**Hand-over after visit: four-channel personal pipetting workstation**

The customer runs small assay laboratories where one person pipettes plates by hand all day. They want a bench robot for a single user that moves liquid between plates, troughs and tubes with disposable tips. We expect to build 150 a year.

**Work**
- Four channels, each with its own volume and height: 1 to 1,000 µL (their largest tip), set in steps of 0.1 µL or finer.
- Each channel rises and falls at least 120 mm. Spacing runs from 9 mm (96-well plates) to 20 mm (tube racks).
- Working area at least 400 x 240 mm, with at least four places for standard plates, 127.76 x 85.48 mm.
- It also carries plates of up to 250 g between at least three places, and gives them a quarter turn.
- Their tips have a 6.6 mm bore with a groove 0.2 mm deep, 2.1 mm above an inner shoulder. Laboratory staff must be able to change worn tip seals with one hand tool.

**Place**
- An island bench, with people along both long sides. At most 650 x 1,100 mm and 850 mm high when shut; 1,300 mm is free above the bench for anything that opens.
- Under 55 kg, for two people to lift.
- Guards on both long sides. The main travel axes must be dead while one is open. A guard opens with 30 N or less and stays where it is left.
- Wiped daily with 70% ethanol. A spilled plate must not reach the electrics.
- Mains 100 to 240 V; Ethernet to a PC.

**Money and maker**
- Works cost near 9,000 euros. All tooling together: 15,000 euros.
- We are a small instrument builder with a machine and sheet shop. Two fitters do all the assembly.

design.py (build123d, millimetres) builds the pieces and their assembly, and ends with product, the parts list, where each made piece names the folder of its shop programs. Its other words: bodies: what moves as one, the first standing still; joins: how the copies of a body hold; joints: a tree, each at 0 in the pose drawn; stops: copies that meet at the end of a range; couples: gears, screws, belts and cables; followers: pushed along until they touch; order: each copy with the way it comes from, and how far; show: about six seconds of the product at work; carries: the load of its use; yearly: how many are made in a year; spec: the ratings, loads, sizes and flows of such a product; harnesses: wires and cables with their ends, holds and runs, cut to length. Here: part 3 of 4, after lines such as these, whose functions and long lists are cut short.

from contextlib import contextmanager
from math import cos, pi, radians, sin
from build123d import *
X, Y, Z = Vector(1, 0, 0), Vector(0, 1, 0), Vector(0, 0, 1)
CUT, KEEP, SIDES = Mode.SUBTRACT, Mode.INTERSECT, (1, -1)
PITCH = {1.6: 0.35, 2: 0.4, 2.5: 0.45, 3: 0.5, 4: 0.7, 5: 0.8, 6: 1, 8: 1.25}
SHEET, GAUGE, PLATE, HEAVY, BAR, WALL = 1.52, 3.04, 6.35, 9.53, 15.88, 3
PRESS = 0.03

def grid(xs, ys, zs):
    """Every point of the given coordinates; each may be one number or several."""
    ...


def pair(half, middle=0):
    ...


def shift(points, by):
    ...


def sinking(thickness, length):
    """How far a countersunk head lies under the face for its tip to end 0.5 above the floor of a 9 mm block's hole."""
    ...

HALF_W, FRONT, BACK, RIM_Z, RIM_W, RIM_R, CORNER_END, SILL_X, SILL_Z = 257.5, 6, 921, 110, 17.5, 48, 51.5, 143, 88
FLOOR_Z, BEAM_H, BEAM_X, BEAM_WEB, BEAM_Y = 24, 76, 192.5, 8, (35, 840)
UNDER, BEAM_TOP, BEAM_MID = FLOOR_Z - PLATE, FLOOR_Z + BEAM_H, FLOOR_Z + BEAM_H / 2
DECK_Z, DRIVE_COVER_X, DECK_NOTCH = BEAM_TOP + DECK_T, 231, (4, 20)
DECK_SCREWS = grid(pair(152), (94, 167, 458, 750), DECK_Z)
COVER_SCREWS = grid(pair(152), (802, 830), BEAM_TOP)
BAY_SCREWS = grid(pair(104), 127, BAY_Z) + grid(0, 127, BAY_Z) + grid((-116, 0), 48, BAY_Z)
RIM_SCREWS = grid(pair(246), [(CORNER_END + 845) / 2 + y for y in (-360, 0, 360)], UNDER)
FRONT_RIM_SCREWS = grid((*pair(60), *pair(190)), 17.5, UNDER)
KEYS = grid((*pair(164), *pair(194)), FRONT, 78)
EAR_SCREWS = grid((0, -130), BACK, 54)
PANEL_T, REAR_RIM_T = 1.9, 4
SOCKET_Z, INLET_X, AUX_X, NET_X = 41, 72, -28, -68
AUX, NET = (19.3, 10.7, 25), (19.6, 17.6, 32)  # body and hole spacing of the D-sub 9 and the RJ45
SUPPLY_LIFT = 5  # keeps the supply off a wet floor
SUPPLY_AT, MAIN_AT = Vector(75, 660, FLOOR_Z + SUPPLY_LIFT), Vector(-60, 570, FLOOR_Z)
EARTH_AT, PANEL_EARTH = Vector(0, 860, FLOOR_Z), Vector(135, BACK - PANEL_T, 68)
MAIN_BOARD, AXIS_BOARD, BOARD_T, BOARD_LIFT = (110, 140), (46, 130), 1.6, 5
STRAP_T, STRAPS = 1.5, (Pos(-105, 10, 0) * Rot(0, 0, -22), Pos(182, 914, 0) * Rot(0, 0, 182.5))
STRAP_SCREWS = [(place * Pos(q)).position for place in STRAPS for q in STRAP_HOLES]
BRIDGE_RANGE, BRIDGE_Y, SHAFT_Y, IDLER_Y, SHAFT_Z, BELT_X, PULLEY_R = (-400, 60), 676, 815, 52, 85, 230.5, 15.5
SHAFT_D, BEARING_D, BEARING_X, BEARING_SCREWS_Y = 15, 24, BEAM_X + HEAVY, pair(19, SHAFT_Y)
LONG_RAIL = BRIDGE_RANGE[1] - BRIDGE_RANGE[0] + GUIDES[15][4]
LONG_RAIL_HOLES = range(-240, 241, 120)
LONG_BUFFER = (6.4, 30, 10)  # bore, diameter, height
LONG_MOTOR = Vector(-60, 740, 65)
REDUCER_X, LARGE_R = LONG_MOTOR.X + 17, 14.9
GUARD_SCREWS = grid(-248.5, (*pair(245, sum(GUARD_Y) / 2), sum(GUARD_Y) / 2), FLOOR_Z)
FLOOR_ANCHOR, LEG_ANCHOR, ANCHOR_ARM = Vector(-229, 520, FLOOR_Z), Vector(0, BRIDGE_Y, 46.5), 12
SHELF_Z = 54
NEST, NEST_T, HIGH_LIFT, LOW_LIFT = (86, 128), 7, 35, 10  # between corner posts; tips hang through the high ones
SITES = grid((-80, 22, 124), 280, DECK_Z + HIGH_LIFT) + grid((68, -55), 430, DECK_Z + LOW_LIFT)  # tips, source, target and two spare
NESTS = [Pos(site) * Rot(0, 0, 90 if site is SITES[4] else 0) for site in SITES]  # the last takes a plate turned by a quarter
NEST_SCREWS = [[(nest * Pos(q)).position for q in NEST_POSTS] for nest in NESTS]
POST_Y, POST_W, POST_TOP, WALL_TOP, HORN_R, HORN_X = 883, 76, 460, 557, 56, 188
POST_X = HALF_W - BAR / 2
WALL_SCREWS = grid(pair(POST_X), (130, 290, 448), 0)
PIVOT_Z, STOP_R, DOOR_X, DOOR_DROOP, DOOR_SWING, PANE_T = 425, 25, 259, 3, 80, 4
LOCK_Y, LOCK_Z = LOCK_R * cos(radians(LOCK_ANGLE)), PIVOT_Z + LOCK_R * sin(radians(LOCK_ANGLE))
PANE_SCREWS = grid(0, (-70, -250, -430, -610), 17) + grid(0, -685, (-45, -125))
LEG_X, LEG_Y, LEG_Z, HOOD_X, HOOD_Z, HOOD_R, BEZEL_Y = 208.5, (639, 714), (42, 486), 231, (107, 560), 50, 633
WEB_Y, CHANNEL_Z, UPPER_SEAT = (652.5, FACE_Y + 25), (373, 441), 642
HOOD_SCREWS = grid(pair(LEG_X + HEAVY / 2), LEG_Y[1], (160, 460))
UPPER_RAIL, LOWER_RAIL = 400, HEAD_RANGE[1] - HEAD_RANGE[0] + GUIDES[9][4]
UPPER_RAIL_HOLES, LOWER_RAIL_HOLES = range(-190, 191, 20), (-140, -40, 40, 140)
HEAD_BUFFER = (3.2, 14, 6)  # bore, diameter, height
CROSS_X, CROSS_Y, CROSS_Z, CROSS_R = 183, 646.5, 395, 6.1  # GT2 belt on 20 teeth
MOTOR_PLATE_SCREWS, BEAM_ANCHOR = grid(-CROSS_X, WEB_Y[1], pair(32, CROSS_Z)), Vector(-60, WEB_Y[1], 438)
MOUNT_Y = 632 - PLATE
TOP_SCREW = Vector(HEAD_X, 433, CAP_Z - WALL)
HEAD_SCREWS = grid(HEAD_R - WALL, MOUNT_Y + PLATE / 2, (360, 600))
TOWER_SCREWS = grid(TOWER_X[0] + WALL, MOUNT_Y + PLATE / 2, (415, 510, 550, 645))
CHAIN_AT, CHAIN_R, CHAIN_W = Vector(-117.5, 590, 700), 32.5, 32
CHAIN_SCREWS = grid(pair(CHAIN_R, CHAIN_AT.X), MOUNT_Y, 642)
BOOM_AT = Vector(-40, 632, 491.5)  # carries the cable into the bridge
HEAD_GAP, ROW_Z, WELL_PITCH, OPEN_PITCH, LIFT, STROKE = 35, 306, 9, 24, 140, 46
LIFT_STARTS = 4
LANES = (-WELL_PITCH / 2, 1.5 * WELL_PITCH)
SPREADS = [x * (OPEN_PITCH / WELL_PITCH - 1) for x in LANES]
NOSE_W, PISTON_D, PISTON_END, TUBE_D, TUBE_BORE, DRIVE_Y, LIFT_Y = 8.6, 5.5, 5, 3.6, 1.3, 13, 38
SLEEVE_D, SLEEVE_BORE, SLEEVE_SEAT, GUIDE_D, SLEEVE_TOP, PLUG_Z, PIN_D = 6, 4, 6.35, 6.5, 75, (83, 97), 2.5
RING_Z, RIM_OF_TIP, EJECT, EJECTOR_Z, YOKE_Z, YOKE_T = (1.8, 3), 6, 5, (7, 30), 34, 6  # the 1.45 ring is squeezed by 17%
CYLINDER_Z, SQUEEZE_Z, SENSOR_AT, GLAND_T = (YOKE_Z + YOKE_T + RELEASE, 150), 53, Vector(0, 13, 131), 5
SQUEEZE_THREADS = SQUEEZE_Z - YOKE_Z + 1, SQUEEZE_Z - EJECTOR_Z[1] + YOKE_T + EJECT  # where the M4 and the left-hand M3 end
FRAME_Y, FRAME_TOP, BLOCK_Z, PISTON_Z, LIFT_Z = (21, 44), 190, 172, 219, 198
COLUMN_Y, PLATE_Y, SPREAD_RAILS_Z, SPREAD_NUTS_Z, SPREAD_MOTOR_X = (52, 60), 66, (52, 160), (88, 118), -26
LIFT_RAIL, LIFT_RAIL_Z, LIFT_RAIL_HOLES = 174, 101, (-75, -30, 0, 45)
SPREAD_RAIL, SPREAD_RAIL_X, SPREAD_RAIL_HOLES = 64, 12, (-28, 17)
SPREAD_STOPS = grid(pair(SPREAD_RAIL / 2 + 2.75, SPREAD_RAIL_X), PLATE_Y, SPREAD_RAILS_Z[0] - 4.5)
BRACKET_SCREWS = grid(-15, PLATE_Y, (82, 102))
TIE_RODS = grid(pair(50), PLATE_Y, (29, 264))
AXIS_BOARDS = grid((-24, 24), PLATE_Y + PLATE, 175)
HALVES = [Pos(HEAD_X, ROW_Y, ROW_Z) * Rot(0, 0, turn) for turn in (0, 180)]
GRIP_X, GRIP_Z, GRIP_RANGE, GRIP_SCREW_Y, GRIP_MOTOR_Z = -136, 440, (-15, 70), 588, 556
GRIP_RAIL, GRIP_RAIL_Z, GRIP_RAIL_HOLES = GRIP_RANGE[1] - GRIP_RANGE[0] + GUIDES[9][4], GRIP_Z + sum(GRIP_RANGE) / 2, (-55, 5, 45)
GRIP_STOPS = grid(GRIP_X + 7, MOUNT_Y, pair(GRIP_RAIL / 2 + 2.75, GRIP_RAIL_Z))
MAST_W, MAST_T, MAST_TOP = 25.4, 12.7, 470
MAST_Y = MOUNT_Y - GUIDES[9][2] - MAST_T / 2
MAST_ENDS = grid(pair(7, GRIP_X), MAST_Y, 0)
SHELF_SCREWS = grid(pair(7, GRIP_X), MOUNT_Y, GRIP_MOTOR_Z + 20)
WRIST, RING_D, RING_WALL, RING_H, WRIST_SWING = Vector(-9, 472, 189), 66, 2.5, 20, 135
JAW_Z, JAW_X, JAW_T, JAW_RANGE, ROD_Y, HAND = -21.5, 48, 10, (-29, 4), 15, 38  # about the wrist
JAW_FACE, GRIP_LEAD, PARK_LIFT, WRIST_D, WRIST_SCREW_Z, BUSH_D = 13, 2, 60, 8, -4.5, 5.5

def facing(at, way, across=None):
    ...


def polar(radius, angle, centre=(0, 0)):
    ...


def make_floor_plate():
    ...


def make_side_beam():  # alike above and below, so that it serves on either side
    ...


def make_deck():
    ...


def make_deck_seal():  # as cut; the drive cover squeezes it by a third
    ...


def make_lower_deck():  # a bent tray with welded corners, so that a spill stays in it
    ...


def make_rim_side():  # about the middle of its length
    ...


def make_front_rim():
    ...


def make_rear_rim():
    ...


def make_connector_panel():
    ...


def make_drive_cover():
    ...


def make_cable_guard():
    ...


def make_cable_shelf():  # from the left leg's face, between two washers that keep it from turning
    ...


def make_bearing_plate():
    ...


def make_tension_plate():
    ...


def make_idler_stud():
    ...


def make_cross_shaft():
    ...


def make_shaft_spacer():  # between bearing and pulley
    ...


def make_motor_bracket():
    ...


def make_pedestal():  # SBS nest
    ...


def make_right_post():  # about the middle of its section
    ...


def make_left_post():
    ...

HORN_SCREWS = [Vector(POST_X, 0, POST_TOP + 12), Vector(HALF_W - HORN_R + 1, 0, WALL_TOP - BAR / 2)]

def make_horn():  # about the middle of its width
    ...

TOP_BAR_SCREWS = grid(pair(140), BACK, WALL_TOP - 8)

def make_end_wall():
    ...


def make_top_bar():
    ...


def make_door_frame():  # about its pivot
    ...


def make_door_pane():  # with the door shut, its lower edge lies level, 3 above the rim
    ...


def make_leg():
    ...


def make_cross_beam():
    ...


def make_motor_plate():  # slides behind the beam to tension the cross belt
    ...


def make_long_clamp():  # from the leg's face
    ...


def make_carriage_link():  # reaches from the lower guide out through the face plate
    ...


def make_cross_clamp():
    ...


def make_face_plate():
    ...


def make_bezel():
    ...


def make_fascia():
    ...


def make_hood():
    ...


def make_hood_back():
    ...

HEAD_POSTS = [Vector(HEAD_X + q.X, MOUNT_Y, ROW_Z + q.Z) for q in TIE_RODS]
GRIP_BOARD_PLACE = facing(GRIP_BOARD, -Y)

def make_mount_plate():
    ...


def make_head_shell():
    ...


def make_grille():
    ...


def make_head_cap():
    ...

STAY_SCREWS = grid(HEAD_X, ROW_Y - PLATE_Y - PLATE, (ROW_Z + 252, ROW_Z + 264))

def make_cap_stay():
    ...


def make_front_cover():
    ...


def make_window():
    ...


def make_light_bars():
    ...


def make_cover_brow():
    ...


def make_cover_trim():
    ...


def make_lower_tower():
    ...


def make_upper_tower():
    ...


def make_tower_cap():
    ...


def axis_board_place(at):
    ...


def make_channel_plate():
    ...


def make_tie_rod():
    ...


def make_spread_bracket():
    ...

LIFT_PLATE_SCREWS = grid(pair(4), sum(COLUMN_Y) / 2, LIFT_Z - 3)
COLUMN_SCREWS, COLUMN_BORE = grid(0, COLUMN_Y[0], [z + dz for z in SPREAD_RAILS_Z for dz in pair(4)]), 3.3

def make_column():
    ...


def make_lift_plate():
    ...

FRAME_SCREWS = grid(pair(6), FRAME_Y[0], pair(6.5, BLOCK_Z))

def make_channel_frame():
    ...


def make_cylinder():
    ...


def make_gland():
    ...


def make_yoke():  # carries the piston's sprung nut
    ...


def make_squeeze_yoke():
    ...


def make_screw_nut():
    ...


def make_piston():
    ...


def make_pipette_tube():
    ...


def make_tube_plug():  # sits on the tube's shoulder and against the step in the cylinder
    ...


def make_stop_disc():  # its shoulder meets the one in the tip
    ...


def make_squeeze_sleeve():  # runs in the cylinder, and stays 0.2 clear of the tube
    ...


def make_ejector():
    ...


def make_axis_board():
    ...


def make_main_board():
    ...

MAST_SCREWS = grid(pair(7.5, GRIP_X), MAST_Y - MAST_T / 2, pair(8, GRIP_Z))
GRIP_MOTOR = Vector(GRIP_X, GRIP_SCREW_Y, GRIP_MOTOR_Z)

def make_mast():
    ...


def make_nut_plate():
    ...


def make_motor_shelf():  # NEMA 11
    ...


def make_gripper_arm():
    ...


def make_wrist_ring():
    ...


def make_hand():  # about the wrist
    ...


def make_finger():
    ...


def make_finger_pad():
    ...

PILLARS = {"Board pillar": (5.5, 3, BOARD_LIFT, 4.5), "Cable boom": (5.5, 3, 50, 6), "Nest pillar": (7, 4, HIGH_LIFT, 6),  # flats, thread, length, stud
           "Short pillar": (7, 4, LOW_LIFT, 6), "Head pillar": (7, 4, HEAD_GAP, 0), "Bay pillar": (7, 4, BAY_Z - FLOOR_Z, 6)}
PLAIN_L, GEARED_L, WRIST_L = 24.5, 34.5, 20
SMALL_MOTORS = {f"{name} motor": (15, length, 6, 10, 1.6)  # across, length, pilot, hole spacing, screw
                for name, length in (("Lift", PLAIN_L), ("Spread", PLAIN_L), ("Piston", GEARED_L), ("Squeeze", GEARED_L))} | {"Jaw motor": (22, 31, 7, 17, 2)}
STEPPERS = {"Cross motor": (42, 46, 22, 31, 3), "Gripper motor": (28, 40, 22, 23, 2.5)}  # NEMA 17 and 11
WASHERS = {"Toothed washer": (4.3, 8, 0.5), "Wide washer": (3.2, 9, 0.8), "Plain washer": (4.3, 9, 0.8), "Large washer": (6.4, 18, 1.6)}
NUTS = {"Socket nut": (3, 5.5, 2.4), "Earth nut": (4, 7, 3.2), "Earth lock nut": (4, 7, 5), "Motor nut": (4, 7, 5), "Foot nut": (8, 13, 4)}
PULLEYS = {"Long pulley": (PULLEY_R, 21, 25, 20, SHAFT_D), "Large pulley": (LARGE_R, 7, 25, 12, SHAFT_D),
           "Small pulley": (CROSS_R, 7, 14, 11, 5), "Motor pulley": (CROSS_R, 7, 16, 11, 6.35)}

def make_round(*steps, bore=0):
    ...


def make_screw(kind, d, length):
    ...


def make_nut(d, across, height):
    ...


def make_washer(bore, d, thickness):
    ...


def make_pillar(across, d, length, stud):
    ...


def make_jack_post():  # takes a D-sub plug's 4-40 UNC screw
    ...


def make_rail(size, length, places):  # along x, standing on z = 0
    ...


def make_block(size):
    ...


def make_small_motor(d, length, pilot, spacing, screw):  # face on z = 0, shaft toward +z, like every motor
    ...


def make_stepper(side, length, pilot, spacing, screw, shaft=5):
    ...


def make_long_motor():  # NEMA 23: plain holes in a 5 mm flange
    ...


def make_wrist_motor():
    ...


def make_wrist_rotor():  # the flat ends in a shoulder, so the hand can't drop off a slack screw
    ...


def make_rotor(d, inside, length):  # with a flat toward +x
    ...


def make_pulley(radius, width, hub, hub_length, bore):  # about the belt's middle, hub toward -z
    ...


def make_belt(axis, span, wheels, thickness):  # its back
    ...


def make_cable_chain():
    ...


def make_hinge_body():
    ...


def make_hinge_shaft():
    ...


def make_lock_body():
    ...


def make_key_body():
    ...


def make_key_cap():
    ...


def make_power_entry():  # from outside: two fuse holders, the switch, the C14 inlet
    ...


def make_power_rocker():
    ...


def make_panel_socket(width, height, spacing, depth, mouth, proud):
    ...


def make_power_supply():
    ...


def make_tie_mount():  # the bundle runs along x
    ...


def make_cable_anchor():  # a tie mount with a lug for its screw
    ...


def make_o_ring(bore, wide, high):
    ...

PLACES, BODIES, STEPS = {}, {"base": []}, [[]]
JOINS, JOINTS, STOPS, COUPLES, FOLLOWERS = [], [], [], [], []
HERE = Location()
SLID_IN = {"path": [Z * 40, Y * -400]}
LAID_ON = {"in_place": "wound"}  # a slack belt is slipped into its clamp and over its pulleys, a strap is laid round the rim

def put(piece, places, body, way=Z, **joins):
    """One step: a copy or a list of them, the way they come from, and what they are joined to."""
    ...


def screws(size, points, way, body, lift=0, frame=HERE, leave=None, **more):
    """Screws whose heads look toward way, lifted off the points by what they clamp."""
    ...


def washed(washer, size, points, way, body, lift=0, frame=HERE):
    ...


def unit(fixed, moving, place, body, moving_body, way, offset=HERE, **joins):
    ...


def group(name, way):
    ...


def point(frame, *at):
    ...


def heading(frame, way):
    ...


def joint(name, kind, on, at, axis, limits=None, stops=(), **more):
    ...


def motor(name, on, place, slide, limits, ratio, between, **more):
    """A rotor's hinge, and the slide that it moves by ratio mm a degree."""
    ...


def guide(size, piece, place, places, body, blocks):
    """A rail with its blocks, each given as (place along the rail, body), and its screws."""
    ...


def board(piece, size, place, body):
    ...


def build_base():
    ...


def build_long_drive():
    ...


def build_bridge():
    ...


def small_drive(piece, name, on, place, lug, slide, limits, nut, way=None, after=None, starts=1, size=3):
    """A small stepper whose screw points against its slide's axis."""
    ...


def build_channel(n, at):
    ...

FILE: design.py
def build_half(first, half):
    """A plate with two channels; the other half is the same, turned round."""
    inward, across = heading(half, -Y), heading(half, X)
    plate = put("Channel plate", half, "head")
    for z in SPREAD_RAILS_Z[::-1]:
        blocks = guide(5, "Spread", half * facing(Vector(SPREAD_RAIL_X, PLATE_Y, z), -Y), SPREAD_RAIL_HOLES, "head",
                       [(x - SPREAD_RAIL_X, f"spread {first + k}") for k, x in enumerate(LANES)])
    ends = screws("Cap M3x6", SPREAD_STOPS[::-1], -Y, "head", frame=half)
    put("Spread bracket", half, "head", inward)
    screws("Cap M3x10", BRACKET_SCREWS, Y, "head", PLATE, half)
    nuts = []
    for k, x in enumerate(LANES):
        n, at = first + k, half * Pos(x, 0, 0)
        spread, lift = f"spread {n}", f"lift {n}"
        with group(f"column {n}", inward):
            column = put("Column", at, spread)
            nuts.append(put("Screw nut", at * facing(Vector(BAR / 2, sum(COLUMN_Y) / 2, SPREAD_NUTS_Z[k]), X), spread, across, press=column))
        screws("Cap M2x6", COLUMN_SCREWS, -Y, spread, -COLUMN_BORE, at)
        guide(7, "Lift", at * facing(Vector(0, COLUMN_Y[0], LIFT_RAIL_Z), -Y, Z), LIFT_RAIL_HOLES, spread, [(BLOCK_Z - LIFT_RAIL_Z, lift)])
        joint(spread, "slide", "head", point(at, 0, PLATE_Y - 2, SPREAD_RAILS_Z[0]), -across, (-SPREADS[k], 0),
              ([blocks[k], ends[k]], [nuts[0], f"Column-{first + 1}"][::1 - 2 * k]))
        joint(lift, "slide", spread, point(at, 0, COLUMN_Y[0] - 3, BLOCK_Z), Z, (-LIFT, 0.5), [[f"Channel frame-{n}", column]] * 2)
        with group(f"channel {n}", inward):
            frame, nut = build_channel(n, at)
        screws("Cap M2x25", FRAME_SCREWS, -Y, lift, frame=at)  # tightened with the stop disc in a setting gauge on the plate
        with group(f"lift motor {n}", Z):
            put("Lift plate", at, spread)
            small_drive("Lift", f"lift motor {n}", spread, at * facing(Vector(0, LIFT_Y, LIFT_Z), -Z), 3, lift, (-LIFT, 0.5), nut, starts=LIFT_STARTS)
        screws("Cap M3x10", LIFT_PLATE_SCREWS, Z, spread, 3, at)
    for k, z in enumerate(SPREAD_NUTS_Z):
        n = first + k
        small_drive("Spread", f"spread motor {n}", "head", half * facing(Vector(SPREAD_MOTOR_X, sum(COLUMN_Y) / 2, z), X, Z), 3,
                    f"spread {n}", (-SPREADS[k], 0), nuts[k], after=None if k else {f"spread motor {5 - n}": -SPREADS[1] * 360 / PITCH[3]})
        board("Axis board", AXIS_BOARD, half * axis_board_place(AXIS_BOARDS[k]), "head")
        wire_channel(n, k, half, plate)


def build_head():
    rear, front = HALVES
    with group("head", -Y):
        with group("rear half", Z):
            build_half(1, rear)
        put("Tie rod", [rear * facing(Vector(q.X, 0, q.Z), Y) for q in TIE_RODS], "head", -Y)
        screws("Set M4x25", TIE_RODS, Y, "head", 15, rear)  # studs; the pillars are tightened on them by their flats
        put("Head pillar", [rear * facing(q + Y * PLATE, Y) for q in TIE_RODS], "head", Y)
        with group("front half", -Y):
            build_half(3, front)
        screws("Cap M4x16", TIE_RODS, Y, "head", PLATE, front)
        put("Cap stay", HERE, "head", -Y)
        screws("Cap M3x8", STAY_SCREWS, -Y, "head", GAUGE)
        wire_head()
    screws("Sunk M4x12", HEAD_POSTS, Y, "head", PLATE)


def build_gripper():
    board("Axis board", AXIS_BOARD, GRIP_BOARD_PLACE, "head")
    slider, = guide(9, "Gripper", facing(Vector(GRIP_X, MOUNT_Y, GRIP_RAIL_Z), -Y, Z), GRIP_RAIL_HOLES, "head", [(GRIP_Z - GRIP_RAIL_Z, "gripper")])
    ends = screws("Cap M3x6", GRIP_STOPS, -Y, "head")
    joint("gripper", "slide", "head", (GRIP_X, MOUNT_Y - 4, GRIP_Z), Z, GRIP_RANGE, ([slider, ends[1]], [slider, ends[0]]))
    at, seat = Pos(WRIST), facing(WRIST + Z * PLATE, -Z)
    with group("gripper", {"path": [Y * -10, X * -20, Y * -600]}):
        arm = put("Gripper arm", HERE, "gripper")
        pin = put("Wrist pin", at * Pos(0, 11.5, -3), "gripper", -Z, press=arm)
        wrist = unit("Wrist motor", "Wrist rotor", seat, "gripper", "wrist", Z, Rot(0, 0, 90))
        screws("Sunk M3x10", grid(pair(13.5), 0, 0), -Z, "gripper", frame=at)
        put("Wrist ring", at * Pos(0, 0, PLATE), "gripper", glue=arm)
        joint("wrist", "hinge", "gripper", WRIST, Z, (-WRIST_SWING, WRIST_SWING), [["Hand-1", pin]] * 2, holds_by=wrist)
        hand = put("Hand", at, "wrist", -Z)
        screws("Set M3x10", grid(0, -WRIST_D / 2 - 9.5, WRIST_SCREW_Z), -Y, "wrist", frame=at)
        closing = [-v for v in JAW_RANGE]
        screw = small_drive("Jaw", "jaw motor", "wrist", at * facing(Vector(JAW_FACE, 0, JAW_Z), X, Z), 3, "jaw 1", closing, f"Screw nut-{len(PLACES['Screw nut']) + 1}")
        bars = put("Jaw rod", [at * facing(q, X) for q in grid(0, pair(ROD_Y), JAW_Z)], "wrist", X, press=hand)
        for k, (s, nut) in enumerate(zip(SIDES, ("Screw nut", "Left-hand nut")), 1):
            side, jaw = at * Rot(0, 0, 90 - 90 * s), f"jaw {k}"
            with group(jaw, X * s):
                finger = put("Finger", side, jaw)
                nut = put(nut, side * facing(Vector(JAW_X + JAW_T, 0, JAW_Z), X), jaw, X * s, press=finger)
                put("Finger bush", [side * facing(q, X) for q in grid(JAW_X, pair(ROD_Y), JAW_Z)], jaw, X * s, press=finger)
                put("Finger pad", side, jaw, X * -s, glue=finger)
            for bar, y in zip(bars, pair(ROD_Y)):
                collar = put("Rod collar", at * facing(Vector(s * (JAW_X + JAW_T + JAW_RANGE[1]), y, JAW_Z), X * s), "wrist", X * s, press=bar)
            joint(jaw, "slide", "wrist", point(side, JAW_X, ROD_Y, JAW_Z), X * -s, closing, ([finger, hand], [finger, collar]))
        COUPLES.append({"follows": "jaw 2", "drive": "jaw motor", "ratio": PITCH[3] / 360, "between": [nut, screw], "left": True})
        put("Mast", HERE, "gripper")
        screws("Button M4x16", shift(MAST_ENDS, Z * WRIST.Z), -Z, "gripper")
        nut = put("Gripper nut", Pos(GRIP_X, GRIP_SCREW_Y, MAST_TOP + 8), "gripper", press=put("Nut plate", HERE, "gripper"))
        screws("Button M4x16", MAST_ENDS, Z, "gripper", MAST_TOP + 8)
    screws("Sunk M3x14", MAST_SCREWS, -Y, "gripper", -sinking(MAST_T, 14))
    put("Motor shelf", HERE, "head", -Y)
    screws("Button M4x8", SHELF_SCREWS, -Y, "head", GAUGE)
    place = facing(GRIP_MOTOR, -Z)
    case, screw = unit("Gripper motor", "Gripper screw", place, "head", "gripper motor", Z)
    screws("Cap M2.5x6", grid(pair(11.5), pair(11.5), GAUGE), Z, "head", frame=place)
    motor("gripper motor", "head", place, "gripper", GRIP_RANGE, GRIP_LEAD / 360, [nut, screw], holds_by=[case, screw])
    put("Cable chain", Pos(CHAIN_AT), "head")
    screws("Button M4x8", CHAIN_SCREWS, -Y, "head", 3)


def build_covers():
    with group("hood", Y):
        put("Hood back", HERE, "bridge", Y, glue=put("Hood", HERE, "bridge"))
    screws("Button M4x10", HOOD_SCREWS, Y, "bridge", WALL)
    put("Lower tower", HERE, "head", -Y)
    upper = put("Upper tower", HERE, "head", -Y)
    screws("Button M3x8", TOWER_SCREWS, -X, "head", WALL)
    put("Tower cap", HERE, "head", -X, glue=upper)
    with group("head cover", -Y):
        shell = put("Head shell", HERE, "head")
        put("Grille", HERE, "head", glue=shell)
        with group("front cover", -Y):
            cover = put("Front cover", HERE, "head")
            put("Light bars", HERE, "head", X * 0.3 + Y, glue=put("Window", HERE, "head", Y, glue=cover))
            brow = put("Cover brow", HERE, "head", glue=cover)
            put("Cover trim", HERE, "head", glue=brow)
        JOINS.extend([[cover, shell, "glue"], [brow, shell, "glue"]])
    put("Head cap", HERE, "head", glue=shell)
    screws("Sunk M3x8", [TOP_SCREW], Z, "head", WALL)
    screws("Button M3x8", HEAD_SCREWS, X, "head", WALL)


def build_doors():
    for k, (s, side) in enumerate(zip(SIDES, ("Right", "Left")), 1):
        out, door, bolt = X * s, f"door {k}", f"lock {k}"
        post = put(f"{side} post", Pos(s * POST_X, POST_Y, 0), "base")
        screws("Button M5x16", grid(s * (POST_X - 2), pair(24, POST_Y), UNDER), -Z, "base")
        pivot = facing(Vector(s * (HALF_W - BAR), POST_Y, PIVOT_Z), out)
        pin = put("Door stop", Pos(Z * -STOP_R) * pivot, "base", out, press=post)
        hinge = unit("Hinge body", "Hinge shaft", pivot, "base", door, {"from": -out, "travel": 50}, Rot(0, 0, s * DOOR_DROOP))
        screws("Cap M5x12", grid(pair(17), 0, 0), -Z, "base", 3, pivot)
        lock = facing(Vector(pivot.position.X, POST_Y + LOCK_Y, LOCK_Z), out, Z)
        solenoid = unit("Lock body", "Lock bolt", lock, "base", bolt, {"from": -out, "travel": 50})
        screws("Cap M3x10", grid(pair(17), 0, 0), -Z, "base", 3, lock, leave=[(Y + out) * -100])
        wire_lock(k, s, post)
        hung = Pos(s * (DOOR_X + HEAVY / 2), POST_Y, PIVOT_Z) * Rot(DOOR_DROOP, 0, 0)
        with group(door, out):
            frame = put("Door frame", hung, door)
            put("Door pane", hung * Pos(out * (HEAVY + PANE_T) / 2), door, out)
            screws("Button M4x12", PANE_SCREWS, out, door, HEAVY / 2 + PANE_T, hung)
        washed("Large washer", "Button M6x12", [Vector()], out, door, HEAVY / 2, hung)
        joint(bolt, "slide", "base", lock.position, -out, (0, 8), [None, solenoid[::-1]], holds_by=solenoid)  # held out by its current and in by its spring
        joint(door, "hinge", "base", pivot.position, -X, (0, DOOR_SWING), [[frame, pin]] * 2, holds_by=hinge, after={bolt: 8})


def build_deck():
    rim = put("Front rim", HERE, "base", -Y)
    for k, s in enumerate(SIDES):
        wire_keys(k, s)  # the leads are soldered outside the rim, before the keys snap in
        for n, at in enumerate(KEYS[k::2], 2 * k + 1):
            key = unit("Key body", "Key cap", facing(at, -Y), "base", f"key {n}", -Y, snap=rim)
            joint(f"key {n}", "slide", "base", at, Y, (0, 1), [None, key[::-1]])
        put("Rim side", Pos(0, RIM_SCREWS[1].Y, 0) * Rot(0, 0, 90 - 90 * s), "base", X * s)
    screws("Button M4x8", RIM_SCREWS, -Z, "base", WALL)
    screws("Button M4x8", FRONT_RIM_SCREWS, -Z, "base", WALL + 0.25)
    put("Lower deck", HERE, "base", {"path": [Y * RIM_W, Z * 200]})
    screws("Button M4x8", BAY_SCREWS, Z, "base", SHEET)  # on sealant
    put("Deck", HERE, "base", {"path": [Z * 12, Y * -900]})
    screws("Sunk M4x12", DECK_SCREWS, Z, "base")
    put("Deck seal", HERE, "base", {"path": [Y * 2, Z * 100]}, glue="Deck-1")
    put("Board pillar", [Pos(q) for q in COVER_SCREWS], "base")
    put("Drive cover", HERE, "base", {"path": [Z * 40, Y * 200]})
    screws("Button M3x5", COVER_SCREWS, Z, "base", BOARD_LIFT + SHEET)
    put("Rear rim", HERE, "base", Y)
    screws("Button M4x8", EAR_SCREWS, Y, "base", REAR_RIM_T)
    screws("Button M4x12", grid(pair(POST_X), BACK, 70), Y, "base", REAR_RIM_T)
    with group("end wall", Y):
        put("End wall", HERE, "base")
        put("Top bar", HERE, "base", -Y)
        screws("Button M4x8", TOP_BAR_SCREWS, Y, "base", SHEET)
        for s in SIDES:
            put("Horn", Pos(0, POST_Y, 0) * Rot(0, 0, 90 - 90 * s), "base", -Y)
            screws("Tapping 2.9x9.5", [Vector(s * q.X, BACK, q.Z) for q in HORN_SCREWS], Y, "base", SHEET)
    screws("Button M4x8", [Vector(q.X, BACK, q.Y) for q in WALL_SCREWS], Y, "base", SHEET)
    for site, nest, posts in zip(SITES, NESTS, NEST_SCREWS):
        aside = [X * (120 if site.X > 0 else -120), Z * 60, Y * -600]  # out from under the gripper, then over the high pedestals
        pillar, way, leave = ("Nest pillar", SLID_IN, None) if site in SITES[:3] else ("Short pillar", {"path": [Z * 7, *aside]}, aside)
        if site is SITES[4]:
            leave = [Y * -44, *aside]  # the turned nest's screws pass between its corner posts
        put(pillar, [Pos(q.X, q.Y, DECK_Z) for q in posts], "base", way)  # on thread sealant
        put("Pedestal", nest, "base", way)
        screws("Sunk M4x12", posts, Z, "base", NEST_T, leave=leave)
    with group("waste frame", Z):
        hoop = put("Waste hoop", Pos(0, 0, DECK_Z), "base", rests="Deck-1")
        put("Waste pad", Pos(0, 0, DECK_Z), "base", X, glue=put("Waste bar", Pos(0, 0, DECK_Z), "base", glue=hoop))
    for piece, place in zip(("Front strap", "Rear strap"), STRAPS):
        put(piece, place, "base", LAID_ON)
        put("Strap clamp", place, "base", -Z)
    screws("Button M6x10", STRAP_SCREWS, -Z, "base", STRAP_T + GAUGE)


def load_labware():
    for piece, name, site in zip(("Tip rack", "Microplate", "Microplate"), ("tip rack", "microplate", "target plate"), SITES):
        put(piece, Pos(site + Z * NEST_T), name, SLID_IN)
        joint(name, "slide", "base", site + Z * NEST_T, Z, (0, 6), loose=True)  # then it is free of the nest
    for n, at in enumerate(PLACES["Cylinder"], 1):
        put("Tip", at, f"tip {n}", {"path": [Z * -14, Y * -600]})  # the channel picks it from the rack with its ring relaxed
        joint(f"tip {n}", "slide", f"lift {n}", at.position, -Z, (0, 20), comes_out=True, holds_by=[f"Coupling O-ring-{n}", f"Tip-{n}"])


# ---- Wiring

def phases(motor):
    return [f"{motor}_{end}" for end in ("A1", "A2", "B1", "B2")]


def encoder(motor, tracks="AB"):
    return ["GND", "+3V3", *[f"{motor}_E{track}" for track in tracks]]


def drives(*motors):
    return [net for motor in motors for net in phases(motor) + encoder(motor)]


BUS = ["VHEAD", "GND", "CANH", "CANL"]  # the head is fed with 42 V, and each of its boards makes its own 12 V
AXIS_SOCKETS = {"J1": ((0, 53), drives("M1", "M2", "M3") + ["+3V3", "GND", "PRESSURE"]), "J2": ((0, -59), drives("M4")),
                "J3": ((-12, -32), BUS), "J4": ((12, -32), BUS)}
MAIN_SOCKETS = {"J1": ((-19, 63), phases("LONG") + encoder("LONG", "ABZ")), "J2": ((-38, 0), phases("CROSS") + encoder("CROSS", "ABZ") + BUS),
                "J3": ((32, 63), ["+12V", "BOLT", "+12V", "SHUT1"]), "J4": ((-38, 63), ["+12V", "BOLT", "SHUT1", "SHUT2"]),  # the bolts' switches lie in series
                "J5": ((20, -63), ["KEY1", "GND", "+12V", "KEY2", "GND", "+12V"]), "J6": ((-20, -63), ["KEY3", "GND", "+12V", "KEY4", "GND", "+12V"]),
                "J7": ((1, 63), ["+3V3", "GND", "TX", "RX", ""]), "J8": ((16, 63), BUS[1:])}  # a fifth, empty way keeps J7's plug out of the locks' sockets
SUPPLY_SOCKET = (42, 38)
COLOURS = {"A1": "brown", "A2": "green", "B1": "violet", "B2": "blue", "GND": "black", "VIN": "red", "VHEAD": "red", "+3V3": "orange",
           "EA": "yellow", "EB": "white", "EZ": "grey", "CANH": "yellow", "CANL": "white"}
CORES = "white", "brown", "green", "yellow", "grey", "pink", "blue", "red"  # DIN 47100
POWER, FINE = [("AWG24 flex", 1.4)], [("AWG28 flex", 0.2)]  # wire, amps
PAIR, TRIPLE = [("2x0.08 twisted FEP flex cable", 0.2, 1.4)], [("3x0.08 twisted FEP flex cable", 0.2, 1.5)]  # cable, amps, diameter; twisted against crosstalk
ROBOT = [("8x0.08 FEP robot cable", 0.2, 3)]
THREE_CORE, FOUR_CORE = [("3x0.14 cable", 0.35, 3.5)], [("4x0.14 cable", 0.35, 3.9)]  # jacketed, where a spill may reach them
HARNESSES = []


def socket(board, ref, **more):
    return {"board": board, "ref": ref, "keyed": "label", **more}


def leads(on, at, out, row, frame=HERE, by="lead", **more):
    return {"on": on, "by": by, "at": point(frame, *at), "out": heading(frame, out), "row": heading(frame, row), **more}


def tie(on, at, along, frame=HERE):
    return {"tie": on, "at": point(frame, *at), "along": heading(frame, along)}


def mount(on, at, up, along, frame=HERE):
    """A stuck-on mount, and the tie on it."""
    body = next(body for body, names in BODIES.items() if on in names)
    name = put("Tie mount", frame * facing(Vector(at), up, along), body, {"from": heading(frame, up), "travel": 4}, glue=on)
    return tie(name, Vector(at) + up * 5.2, along, frame)


def anchor(at, up, along, body):
    """A screwed mount at the end of a rolling loop, and the tie on it."""
    place = facing(at, up, along)
    name = put("Cable anchor", place, body, {"from": up, "travel": 4})
    screws("Button M3x8", [Y * ANCHOR_ARM], Z, body, 3, place)
    return tie(name, at + up * 5.6, along)


def on_floor(x, y, along=Y):
    hold = mount("Floor plate-1", (x, y, FLOOR_Z), Z, along)
    STEPS[0].insert(1, STEPS[0].pop())  # stuck on while the plate is bare
    return hold


def on_carriage(x, z):
    return mount("Mount plate-1", (x, MOUNT_Y, z), -Y, Z)


def harness(name, runs, wires, braided=(), bonded=(), **ends):
    """Laid at this step of the order. A run lists ends, ties, the free lengths between them, and points on the way."""
    ties = []
    for station in sum([*runs, *braided, *bonded], []):
        if isinstance(station, dict) and station not in ties:
            ties.append(station)
    via = lambda run: [f"tie {ties.index(s) + 1}" if isinstance(s, dict) else s for s in run]
    HARNESSES.append({"name": name, "after": STEPS[-1][-1]["put"][0], "ends": ends, "holds": dict(zip(via(ties), ties)),
                      "wires": [w for w in wires if isinstance(w, list)], "cables": [w for w in wires if isinstance(w, dict)],
                      "runs": [via(run) for run in runs] + [{"via": via(run), "cover": "braid"} for run in braided]
                      + [{"via": via(run), "cover": "bonded"} for run in bonded]})


def fan(nets, kinds, **pins):
    """Wires and cables of these kinds, from the pins of the end named plug, in turn to so many pins of each other end."""
    targets, lines, n = [(end, k + 1) for end, count in pins.items() for k in range(count)], [], 0
    for size, amps, *d in kinds:
        (end, pin), count = targets[n], int(size[0]) if d else 1
        if d:
            cores = [[nets[n + k], str(n + k + 1), str(pin + k), CORES[(pin + k - 1) % len(CORES)], amps] for k in range(count)]
            lines.append({"kind": size, "d": d[0], "from": "plug", "to": end, "cores": cores})
        else:
            lines.append([nets[n], f"plug.{n + 1}", f"{end}.{pin}", f"{size} {COLOURS[nets[n].split('_')[-1]]}", amps])
        n += count
    return lines


def from_main(name, ref, runs, kinds, pins, **ends):
    harness(name, runs, fan(MAIN_SOCKETS[ref][1], kinds, **pins), plug=socket("Main board-1", ref), **ends)


def from_axis(name, n, ref, runs, kinds, pins, **ends):
    harness(name, runs, fan(AXIS_SOCKETS[ref][1], kinds, **pins), plug=socket(f"Axis board-{n}", ref), **ends)


def wire_base():
    terminals = lambda x: leads("Power supply-1", (x, SUPPLY_AT.Y + 109, SUPPLY_AT.Z + 18), Y, -X, by="ferrule", pitch=9.5)
    fork = on_floor(100, 830)
    harness("Mains", [["inlet", 55, fork, 65, "supply"], [fork, 110, "stud"], ["inlet", 95, "panel"]],
            [["L", "inlet.1", "supply.1", "1 mm2 brown", 6], ["N", "inlet.2", "supply.2", "1 mm2 blue", 6],
             *[["PE", a, b, "1 mm2 green-yellow"] for a, b in (("inlet.3", "stud.1"), ("inlet.3", "panel.1"), ("stud.1", "supply.3"))]],
            inlet=leads("Power entry-1", (95, BACK - 28, SOCKET_Z), -Y, -X, by="spade 6.3", pitch=12), supply=terminals(105),
            stud=leads("Earth stud-1", EARTH_AT + Z * 3.7, X, Z, by="ring M4"), panel=leads("Panel stud-1", PANEL_EARTH - Y * 3.7, -Z, -Y, by="ring M4"))
    harness("Supply", [["supply", 105, (25, 795, 40), on_floor(12, 730), 150, "plug"]], fan(["VIN", "GND"], 2 * [("AWG18", 3)], supply=2),
            plug=socket("Main board-1", "J9"), supply=terminals(42))
    from_main("Long motor", "J1", [["plug", 100, "motor"]], 4 * POWER + PAIR + TRIPLE, {"motor": 9},
              motor=leads("Long motor-1", LONG_MOTOR - (34, 28.2), -Y, X))
    from_main("Network", "J7", [["plug", 100, on_floor(NET_X, 705), 100, on_floor(NET_X, 800), 95, "jack"]], FOUR_CORE, {"jack": 4},
              jack=leads("Network socket-1", (NET_X, BACK - 32, SOCKET_Z), -Y, X, by="solder", pitch=2.54))
    from_main("Auxiliary", "J8", [["plug", 100, on_floor(-20, 705), 120, on_floor(-20, 820), 100, "jack"]], THREE_CORE, {"jack": 3},
              jack=leads("Auxiliary socket-1", (AUX_X, BACK - 8, SOCKET_Z), -Y, X, by="solder", pitch=2.77))


def wire_lock(k, s, post):
    x = s * (HALF_W - BAR)
    way = [130, on_floor(10, 540, X), 120, on_floor(120, 540, X), 130, on_floor(135, 655), 130] if s > 0 else [100, on_floor(-121, 703), 86]
    way += [on_floor(s * 135, 780), 100, on_floor(s * 168, 862, X)]
    for z in (90, 195, 300):
        way += [110, mount(post, (x, POST_Y, z), X * -s, Z)]
    from_main(f"Lock {k}", f"J{k + 2}", [["plug", *way, 88, "lock"]], FOUR_CORE, {"lock": 4},
              lock=leads(f"Lock body-{k}", (x - s * 12, POST_Y + LOCK_Y, LOCK_Z - 11), -Z, X))


def wire_keys(k, s):
    inner, outer = [leads(f"Key body-{n}", at + Y * 12, (Y - Z).normalized(), X, by="solder", pitch=5) for n, at in enumerate(KEYS[k::2], 2 * k + 1)]
    way, fork = sum([[on_floor(s * 40, y), 130] for y in range(462, 0, -125)], []), on_floor(s * 120, 26, X)
    from_main(f"Keys {k + 1}", f"J{k + 5}", [["plug", (125, 85)[k], *way, fork, 105, "inner"], [fork, 125, "outer"]], 2 * THREE_CORE, {"inner": 3, "outer": 3},
              inner=inner, outer=outer)

def wire_bridge():
    """Two rolling loops: beside the left leg, and behind the cross beam."""
    side, (x, _, z) = -LEG_X - HEAVY, BOOM_AT
    floor = anchor(FLOOR_ANCHOR, Z, -Y, "base") | {"row": X}
    shelf = put("Cable shelf", Pos(side, 0, 0), "bridge", -X)
    screws("Button M3x14", [LEG_ANCHOR + X * side], -X, "bridge", 6)
    foot = tie(shelf, (FLOOR_ANCHOR.X, BRIDGE_Y, SHELF_Z + 2.6), Y) | {"row": X}
    fork, beam = mount("Cross beam-1", (-175, WEB_Y[1], 458), Y, X), anchor(BEAM_ANCHOR, Y, -X, "bridge")
    boom, leg = tie("Cable boom-1", (x - 5.3, 660, z), Y), sum([[120, mount("Leg-2", (side, 701, v), -X, Z)] for v in (150, 266, 382)], [])
    slot = tie("Leg-2", (side + HEAVY / 2, 704, 68), Z)  # holds the bundle inside the leg, clear of guard and belt
    runs = [["plug", 65, on_floor(-135, MAIN_AT.Y, X), 141, (-BEAM_X, MAIN_AT.Y, BEAM_MID - 22), floor],
            [foot, 42, slot, 84, (side + 5, 701, 115), *leg[1:], 112, (side + 5, 690, 432), fork, 95, "motor"], [fork, 120, beam],
            [boom, 120, (x - 12, 640, z), (x - 12, 620, z), "head"]]
    from_main("Bridge", "J2", runs, 4 * POWER + 5 * FINE + 2 * POWER + 2 * FINE, {"motor": 9, "head": 4},
              bonded=[[floor, 335, (FLOOR_ANCHOR.X, 445, 43), foot]], braided=[[beam, 345, (90, 682, 465), (x + 15, 690, z), boom]],
              head=socket("Axis board-2", "J4"), motor=leads("Cross motor-1", (21 - CROSS_X, 694, CROSS_Z), X, Z))
    put("Cable guard", HERE, "base", -X)
    screws("Button M3x6", GUARD_SCREWS, Z, "base", SHEET)


def wire_channel(n, k, half, plate):
    """Its wires gather on the channel's free flank and arch over the plate to its board."""
    s, at = -SIDES[k], half * Pos(LANES[k], 0, 0)
    edge, top = mount(plate, (AXIS_BOARDS[k].X, PLATE_Y + PLATE, 249), Y, Z, half), tie(f"Piston motor-{n}", (s * 9.5, DRIVE_Y, PISTON_Z + 14), Z, at)
    low = mount(f"Cylinder-{n}", (s * NOSE_W / 2, DRIVE_Y, CYLINDER_Z[1] - 5), X * s, Z, at)
    runs = [["plug", 34, edge, 98, point(at, s * 4, 58, 270), "lift"], [top, 91, low, 59, "squeeze"],
            [low, 30, point(at, s * 6, 26, 131), "sensor"], [top, 29, point(at, s * 9, 23, PISTON_Z + 3), "piston"]]
    from_axis(f"Channel {n}", n, "J1", runs, 12 * PAIR + TRIPLE, {"lift": 8, "piston": 8, "squeeze": 8, "sensor": 3}, braided=[[edge, 245, point(at, s * 10, 45, 335), top]],
              lift=leads(f"Lift motor-{n}", (0, LIFT_Y + 5, LIFT_Z + PLAIN_L), Z, X, at), piston=leads(f"Piston motor-{n}", (0, DRIVE_Y + 7.5, PISTON_Z + 5), Y, Z, at),
              squeeze=leads(f"Squeeze motor-{n}", (s * 6, DRIVE_Y, SQUEEZE_Z + GEARED_L), Z, Y, at), sensor=leads(f"Pressure sensor-{n}", SENSOR_AT + Y * 9, Y, Z, at))
    out = (Y, -Z)[k]
    from_axis(f"Spread {n}", n, "J2", [["plug", (55, 105)[k], point(half, -38, PLATE_Y + 8, 88 + 11 * k), "motor"]], 4 * PAIR, {"motor": 8},
              motor=leads(f"Spread motor-{n}", Vector(-38, sum(COLUMN_Y) / 2, SPREAD_NUTS_Z[k]) + out * 7.5, out, X, half))


def wire_head():
    """The bus goes round the head from board to board."""
    rod = TIE_RODS[1]
    for k, half in enumerate(HALVES):
        near, far = [mount(f"Channel plate-{(k + i) % 2 + 1}", (52, s * (PLATE_Y + PLATE), 215), Y * s, Z, half) for i, s in enumerate(SIDES)]
        run = ["plug", 110, near, 125, point(half, 40, 70, 266), tie(f"Tie rod-{2 * k + 2}", (rod.X, 0, rod.Z + 7), Y, half), 125, point(half, 40, -70, 266), far, 110, "to"]
        from_axis(f"Bus {2 * k + 2}", 2 * k + 2, "J3", [run], 2 * POWER + PAIR, {"to": 4}, to=socket(f"Axis board-{3 - 2 * k}", "J4"))
    from_axis("Bus 3", 3, "J3", [["plug", 45, "to"]], 2 * POWER + PAIR, {"to": 4}, to=socket("Axis board-4", "J4"))


def wire_chain():
    inside = [CHAIN_AT + (u, 0, v) for u, v in ((CHAIN_R, -55), *[polar(CHAIN_R, a) for a in range(0, 181, 45)], (-CHAIN_R, -55))]
    up, down = on_carriage(-85, 615), on_carriage(-142, 615)
    from_axis("Bus 1", 1, "J3", [["plug", 125, on_carriage(-66, 535), 88, up], [down, 110, "to"]], 2 * POWER + PAIR, {"to": 4}, braided=[[up, 290, *inside, down]],
              to=socket("Axis board-5", "J4", after="Cable chain-1"))


def wire_gripper():
    from_axis("Gripper lift", 5, "J2", [["plug", 100, "motor"]], 4 * PAIR, {"motor": 8}, motor=leads("Gripper motor-1", GRIP_MOTOR + (-14, 0, 26), -X, Y))
    top, plate = WRIST.Z + PLATE, on_carriage(-185, 486)
    mast, foot = [mount("Mast-1", (GRIP_X - MAST_W / 2, MAST_Y, z), -X, Z) for z in (380, 255)]
    root, elbow, fork = [mount("Gripper arm-1", at, Z, along) for at, along in (((-115, MAST_Y - 12, top), X), ((-20, MAST_Y - 5, top), X), ((8, 565, top), Y))]
    runs = [["plug", 152, (-188, 598, 560), plate, 148, (-175, 580, 440), mast, 130, foot, 92, (-148, MAST_Y - 14, 208), root, 100, elbow, 55, fork],
            [fork, 98, WRIST + (16, 36, 34), "wrist"], [fork, 34, "jaw"]]
    inline = lambda out, **more: leads("Gripper arm-1", (2, 532, top + 4), out, X, by="PicoBlade 8", **more)
    from_axis("Gripper", 5, "J1", runs, 2 * ROBOT, {"wrist": 8, "jaw": 8},
              wrist=leads("Wrist motor-1", WRIST + (8, 12, PLATE + WRIST_L), Z, X), jaw=inline(Y, mates="Jaw.plug"))
    harness("Jaw", [["plug", 117, WRIST + (6, 26, 38), WRIST + Z * 29, "motor"]], fan(drives("M2"), 8 * FINE, motor=8),  # through the hollow wrist
            plug=inline(-Y, mates="Gripper.jaw", fitted_in_place=True), motor=leads("Jaw motor-1", WRIST + Z * (JAW_Z + 11), Z, X))


for stage in (build_base, build_long_drive, wire_base, build_bridge, wire_bridge, wire_chain, build_head,
              build_gripper, wire_gripper, build_covers, build_doors, build_deck, load_labware):
    stage()


def copies(piece, shape):
    return [place * shape for place in PLACES[piece]]


if __name__ == "__main__":
    assembly = Compound(children=[
        *copies("Floor plate", make_floor_plate()),  # Floor plate
        *copies("Foot", make_round((32, -UNDER, -6), (8, -6, 12))),  # Foot
        *copies("Foot nut", make_nut(*NUTS["Foot nut"])),  # Foot nut
        *copies("Supply spacer", make_washer(4.3, 10, SUPPLY_LIFT)),  # Supply spacer
        *copies("Power supply", make_power_supply()),  # Power supply
        *copies("Board pillar", make_pillar(*PILLARS["Board pillar"])),  # Board pillar
        *copies("Main board", make_main_board()),  # Main board
        *copies("Earth stud", make_screw("Button", 4, 20)),  # Earth stud
        *copies("Toothed washer", make_washer(*WASHERS["Toothed washer"])),  # Toothed washer
        *copies("Earth nut", make_nut(*NUTS["Earth nut"])),  # Earth nut
        *copies("Earth lock nut", make_nut(*NUTS["Earth lock nut"])),  # Earth lock nut
        *copies("Connector panel", make_connector_panel()),  # Connector panel
        *copies("Clinch nut", make_round((5.4, -0.9, 0), (7.9, 0, 2), bore=4)),  # Clinch nut
        *copies("Panel stud", make_round((4, 0, 15))),  # Panel stud
        *copies("Power entry", make_power_entry()),  # Power entry
        *copies("Power rocker", make_power_rocker()),  # Power rocker
        *copies("Auxiliary socket", make_panel_socket(*AUX, 8, (15, 6, 2), 6)),  # Auxiliary socket
        *copies("Socket nut", make_nut(*NUTS["Socket nut"])),  # Socket nut
        *copies("Jack post", make_jack_post()),  # Jack post
        *copies("Network socket", make_panel_socket(*NET, 32, (12, 11, 14), 2)),  # Network socket
        *copies("Bay pillar", make_pillar(*PILLARS["Bay pillar"])),  # Bay pillar
        *copies("Side beam", make_side_beam()),  # Side beam
        *copies("Long rail", make_rail(15, LONG_RAIL, LONG_RAIL_HOLES)),  # Long rail
        *copies("Long block", make_block(15)),  # Long block
        *copies("Long buffer", make_washer(*LONG_BUFFER)),  # Long buffer
        *copies("Bearing plate", make_bearing_plate()),  # Bearing plate
        *copies("Bearing outer ring", make_round((BEARING_D, -4, 0), (BEARING_D + 2, 0, 1), bore=18.06)),  # Bearing outer ring
        *copies("Bearing inner ring", make_round((18, -4, 1), bore=SHAFT_D)),  # Bearing inner ring
        *copies("Grommet", make_round((17, -1.5, 0), (14, 0, BEAM_WEB), (17, BEAM_WEB, BEAM_WEB + 1.5), bore=11)),  # Grommet
        *copies("Motor bracket", make_motor_bracket()),  # Motor bracket
        *copies("Long motor", make_long_motor()),  # Long motor
        *copies("Long rotor", make_rotor(6.35, 20, 21)),  # Long rotor
        *copies("Motor nut", make_nut(*NUTS["Motor nut"])),  # Motor nut
        *copies("Motor pulley", make_pulley(*PULLEYS["Motor pulley"])),  # Motor pulley
        *copies("Large pulley", make_pulley(*PULLEYS["Large pulley"])),  # Large pulley
        *copies("Reducer belt", make_belt("x", pair(3), [((LONG_MOTOR.Y, LONG_MOTOR.Z), CROSS_R), ((SHAFT_Y, SHAFT_Z), LARGE_R)], 0.8)),  # Reducer belt
        *copies("Cross shaft", make_cross_shaft()),  # Cross shaft
        *copies("Shaft spacer", make_shaft_spacer()),  # Shaft spacer
        *copies("Long pulley", make_pulley(*PULLEYS["Long pulley"])),  # Long pulley
        *copies("Tension plate", make_tension_plate()),  # Tension plate
        *copies("Idler stud", make_idler_stud()),  # Idler stud
        *copies("Long idler", make_round((2 * PULLEY_R, -11, 11), (2 * PULLEY_R + 4, -11, -10.5), (2 * PULLEY_R + 4, 10.5, 11), bore=8)),  # Long idler
        *copies("Long belt", make_belt("x", pair(10), [((y, SHAFT_Z), PULLEY_R) for y in (IDLER_Y, SHAFT_Y)], 1.2)),  # Long belt
        *copies("Tie mount", make_tie_mount()),  # Tie mount
        *copies("Cable anchor", make_cable_anchor()),  # Cable anchor
        *copies("Cable shelf", make_cable_shelf()),  # Cable shelf
        *copies("Cable guard", make_cable_guard()),  # Cable guard
        *copies("Leg", make_leg()),  # Leg
        *copies("Wide washer", make_washer(*WASHERS["Wide washer"])),  # Wide washer
        *copies("Long clamp", make_long_clamp()),  # Long clamp
        *copies("Cross beam", make_cross_beam()),  # Cross beam
        *copies("Upper rail", make_rail(9, UPPER_RAIL, UPPER_RAIL_HOLES)),  # Upper rail
        *copies("Upper block", make_block(9)),  # Upper block
        *copies("Lower rail", make_rail(9, LOWER_RAIL, LOWER_RAIL_HOLES)),  # Lower rail
        *copies("Lower block", make_block(9)),  # Lower block
        *copies("Head buffer", make_washer(*HEAD_BUFFER)),  # Head buffer
        *copies("Motor plate", make_motor_plate()),  # Motor plate
        *copies("Plain washer", make_washer(*WASHERS["Plain washer"])),  # Plain washer
        *copies("Cross motor", make_stepper(*STEPPERS["Cross motor"])),  # Cross motor
        *copies("Cross rotor", make_rotor(5, 20, 20)),  # Cross rotor
        *copies("Small pulley", make_pulley(*PULLEYS["Small pulley"])),  # Small pulley
        *copies("Cross idler", make_round((8, -5.9, -4), (16, -4, -3.4), (2 * CROSS_R, -3.4, 3.4), (16, 3.4, 3.9), bore=5.04)),  # Cross idler
        *copies("Shoulder screw", make_round((4, -7, 0), (5, 0, 10), (9, 10, 13))),  # Shoulder screw
        *copies("Carriage link", make_carriage_link()),  # Carriage link
        *copies("Cross clamp", make_cross_clamp()),  # Cross clamp
        *copies("Insert", make_round((4, -4, 0), bore=3)),  # Insert
        *copies("Cross belt", make_belt("y", pair(3), [((x, CROSS_Z), CROSS_R) for x in pair(CROSS_X)], 0.8)),  # Cross belt
        *copies("Face plate", make_face_plate()),  # Face plate
        *copies("Bezel", make_bezel()),  # Bezel
        *copies("Fascia", make_fascia()),  # Fascia
        *copies("Mount plate", make_mount_plate()),  # Mount plate
        *copies("Cable boom", make_pillar(*PILLARS["Cable boom"])),  # Cable boom
        *copies("Channel plate", make_channel_plate()),  # Channel plate
        *copies("Spread rail", make_rail(5, SPREAD_RAIL, SPREAD_RAIL_HOLES)),  # Spread rail
        *copies("Spread block", make_block(5)),  # Spread block
        *copies("Spread bracket", make_spread_bracket()),  # Spread bracket
        *copies("Column", make_column()),  # Column
        *copies("Screw nut", make_screw_nut()),  # Screw nut
        *copies("Lift rail", make_rail(7, LIFT_RAIL, LIFT_RAIL_HOLES)),  # Lift rail
        *copies("Lift block", make_block(7)),  # Lift block
        *copies("Cylinder", make_cylinder()),  # Cylinder
        *copies("Cylinder pin", make_round((PIN_D, 0, 10))),  # Cylinder pin
        *copies("Pipette tube", make_pipette_tube()),  # Pipette tube
        *copies("Tube plug", make_tube_plug()),  # Tube plug
        *copies("Squeeze motor", make_small_motor(*SMALL_MOTORS["Squeeze motor"])),  # Squeeze motor
        *copies("Squeeze screw", make_round((3, -15, SQUEEZE_THREADS[1]), (4, 1.1, SQUEEZE_THREADS[0]))),  # Squeeze screw
        *copies("Pressure sensor", make_round((3, -4, 0), (7, 0, 9))),  # Pressure sensor
        *copies("Squeeze sleeve", make_squeeze_sleeve()),  # Squeeze sleeve
        *copies("Squeeze yoke", make_squeeze_yoke()),  # Squeeze yoke
        *copies("Yoke", make_yoke()),  # Yoke
        *copies("Piston nut", make_round((6 + PRESS, -YOKE_T, 0), (8, 0, 7), bore=3)),  # Piston nut
        *copies("Ejector", make_ejector()),  # Ejector
        *copies("Coupling O-ring", make_o_ring(TUBE_D, 1.75, 1.45)),  # Coupling O-ring
        *copies("Stop disc", make_stop_disc()),  # Stop disc
        *copies("Piston O-ring", make_o_ring(PISTON_D, 1, 1)),  # Piston O-ring
        *copies("Gland", make_gland()),  # Gland
        *copies("Piston", make_piston()),  # Piston
        *copies("Channel frame", make_channel_frame()),  # Channel frame
        *copies("Lift nut", make_screw_nut()),  # Lift nut
        *copies("Piston motor", make_small_motor(*SMALL_MOTORS["Piston motor"])),  # Piston motor
        *copies("Piston screw", make_round((3, -15, 63))),  # Piston screw
        *copies("Lift plate", make_lift_plate()),  # Lift plate
        *copies("Lift motor", make_small_motor(*SMALL_MOTORS["Lift motor"])),  # Lift motor
        *copies("Lift screw", make_round((3, -15, 155))),  # Lift screw
        *copies("Spread motor", make_small_motor(*SMALL_MOTORS["Spread motor"])),  # Spread motor
        *copies("Spread screw", make_round((3, -15, 72))),  # Spread screw
        *copies("Axis board", make_axis_board()),  # Axis board
        *copies("Tie rod", make_tie_rod()),  # Tie rod
        *copies("Head pillar", make_pillar(*PILLARS["Head pillar"])),  # Head pillar
        *copies("Cap stay", make_cap_stay()),  # Cap stay
        *copies("Gripper rail", make_rail(9, GRIP_RAIL, GRIP_RAIL_HOLES)),  # Gripper rail
        *copies("Gripper block", make_block(9)),  # Gripper block
        *copies("Gripper arm", make_gripper_arm()),  # Gripper arm
        *copies("Wrist pin", make_round((3, 0, 8))),  # Wrist pin
        *copies("Wrist motor", make_wrist_motor()),  # Wrist motor
        *copies("Wrist rotor", make_wrist_rotor()),  # Wrist rotor
        *copies("Wrist ring", make_wrist_ring()),  # Wrist ring
        *copies("Hand", make_hand()),  # Hand
        *copies("Jaw motor", make_small_motor(*SMALL_MOTORS["Jaw motor"])),  # Jaw motor
        *copies("Jaw screw", make_round((3, -77, 51))),  # Jaw screw
        *copies("Jaw rod", make_round((4, -65, 65))),  # Jaw rod
        *copies("Finger", make_finger()),  # Finger
        *copies("Finger bush", make_round((BUSH_D + PRESS, 0, JAW_T), bore=4.05)),  # Finger bush
        *copies("Finger pad", make_finger_pad()),  # Finger pad
        *copies("Rod collar", make_round((9, 0, 1.5), bore=3.96)),  # Rod collar
        *copies("Left-hand nut", make_screw_nut()),  # Left-hand nut
        *copies("Mast", make_mast()),  # Mast
        *copies("Nut plate", make_nut_plate()),  # Nut plate
        *copies("Gripper nut", make_round((8 + PRESS, -8, 0), (12, 0, 2), bore=5)),  # Gripper nut
        *copies("Motor shelf", make_motor_shelf()),  # Motor shelf
        *copies("Gripper motor", make_stepper(*STEPPERS["Gripper motor"])),  # Gripper motor
        *copies("Gripper screw", make_round((5, -20, 110))),  # Gripper screw
        *copies("Cable chain", make_cable_chain()),  # Cable chain
        *copies("Hood", make_hood()),  # Hood
        *copies("Hood back", make_hood_back()),  # Hood back
        *copies("Lower tower", make_lower_tower()),  # Lower tower
        *copies("Upper tower", make_upper_tower()),  # Upper tower
        *copies("Tower cap", make_tower_cap()),  # Tower cap
        *copies("Head shell", make_head_shell()),  # Head shell
        *copies("Grille", make_grille()),  # Grille
        *copies("Front cover", make_front_cover()),  # Front cover
        *copies("Window", make_window()),  # Window
        *copies("Light bars", make_light_bars()),  # Light bars
        *copies("Cover brow", make_cover_brow()),  # Cover brow
        *copies("Cover trim", make_cover_trim()),  # Cover trim
        *copies("Head cap", make_head_cap()),  # Head cap
        *copies("Right post", make_right_post()),  # Right post
        *copies("Door stop", make_round((8, 0, 24))),  # Door stop
        *copies("Hinge body", make_hinge_body()),  # Hinge body
        *copies("Hinge shaft", make_hinge_shaft()),  # Hinge shaft
        *copies("Lock body", make_lock_body()),  # Lock body
        *copies("Lock bolt", make_round((8, -20, BAR + 7))),  # Lock bolt
        *copies("Door frame", make_door_frame()),  # Door frame
        *copies("Door pane", make_door_pane()),  # Door pane
        *copies("Large washer", make_washer(*WASHERS["Large washer"])),  # Large washer
        *copies("Left post", make_left_post()),  # Left post
        *copies("Front rim", make_front_rim()),  # Front rim
        *copies("Key body", make_key_body()),  # Key body
        *copies("Key cap", make_key_cap()),  # Key cap
        *copies("Rim side", make_rim_side()),  # Rim side
        *copies("Lower deck", make_lower_deck()),  # Lower deck
        *copies("Deck", make_deck()),  # Deck
        *copies("Deck seal", make_deck_seal()),  # Deck seal
        *copies("Drive cover", make_drive_cover()),  # Drive cover
        *copies("Rear rim", make_rear_rim()),  # Rear rim
        *copies("End wall", make_end_wall()),  # End wall
        *copies("Top bar", make_top_bar()),  # Top bar
        *copies("Horn", make_horn()),  # Horn
        *copies("Nest pillar", make_pillar(*PILLARS["Nest pillar"])),  # Nest pillar
        *copies("Short pillar", make_pillar(*PILLARS["Short pillar"])),  # Short pillar
        *copies("Pedestal", make_pedestal()),  # Pedestal
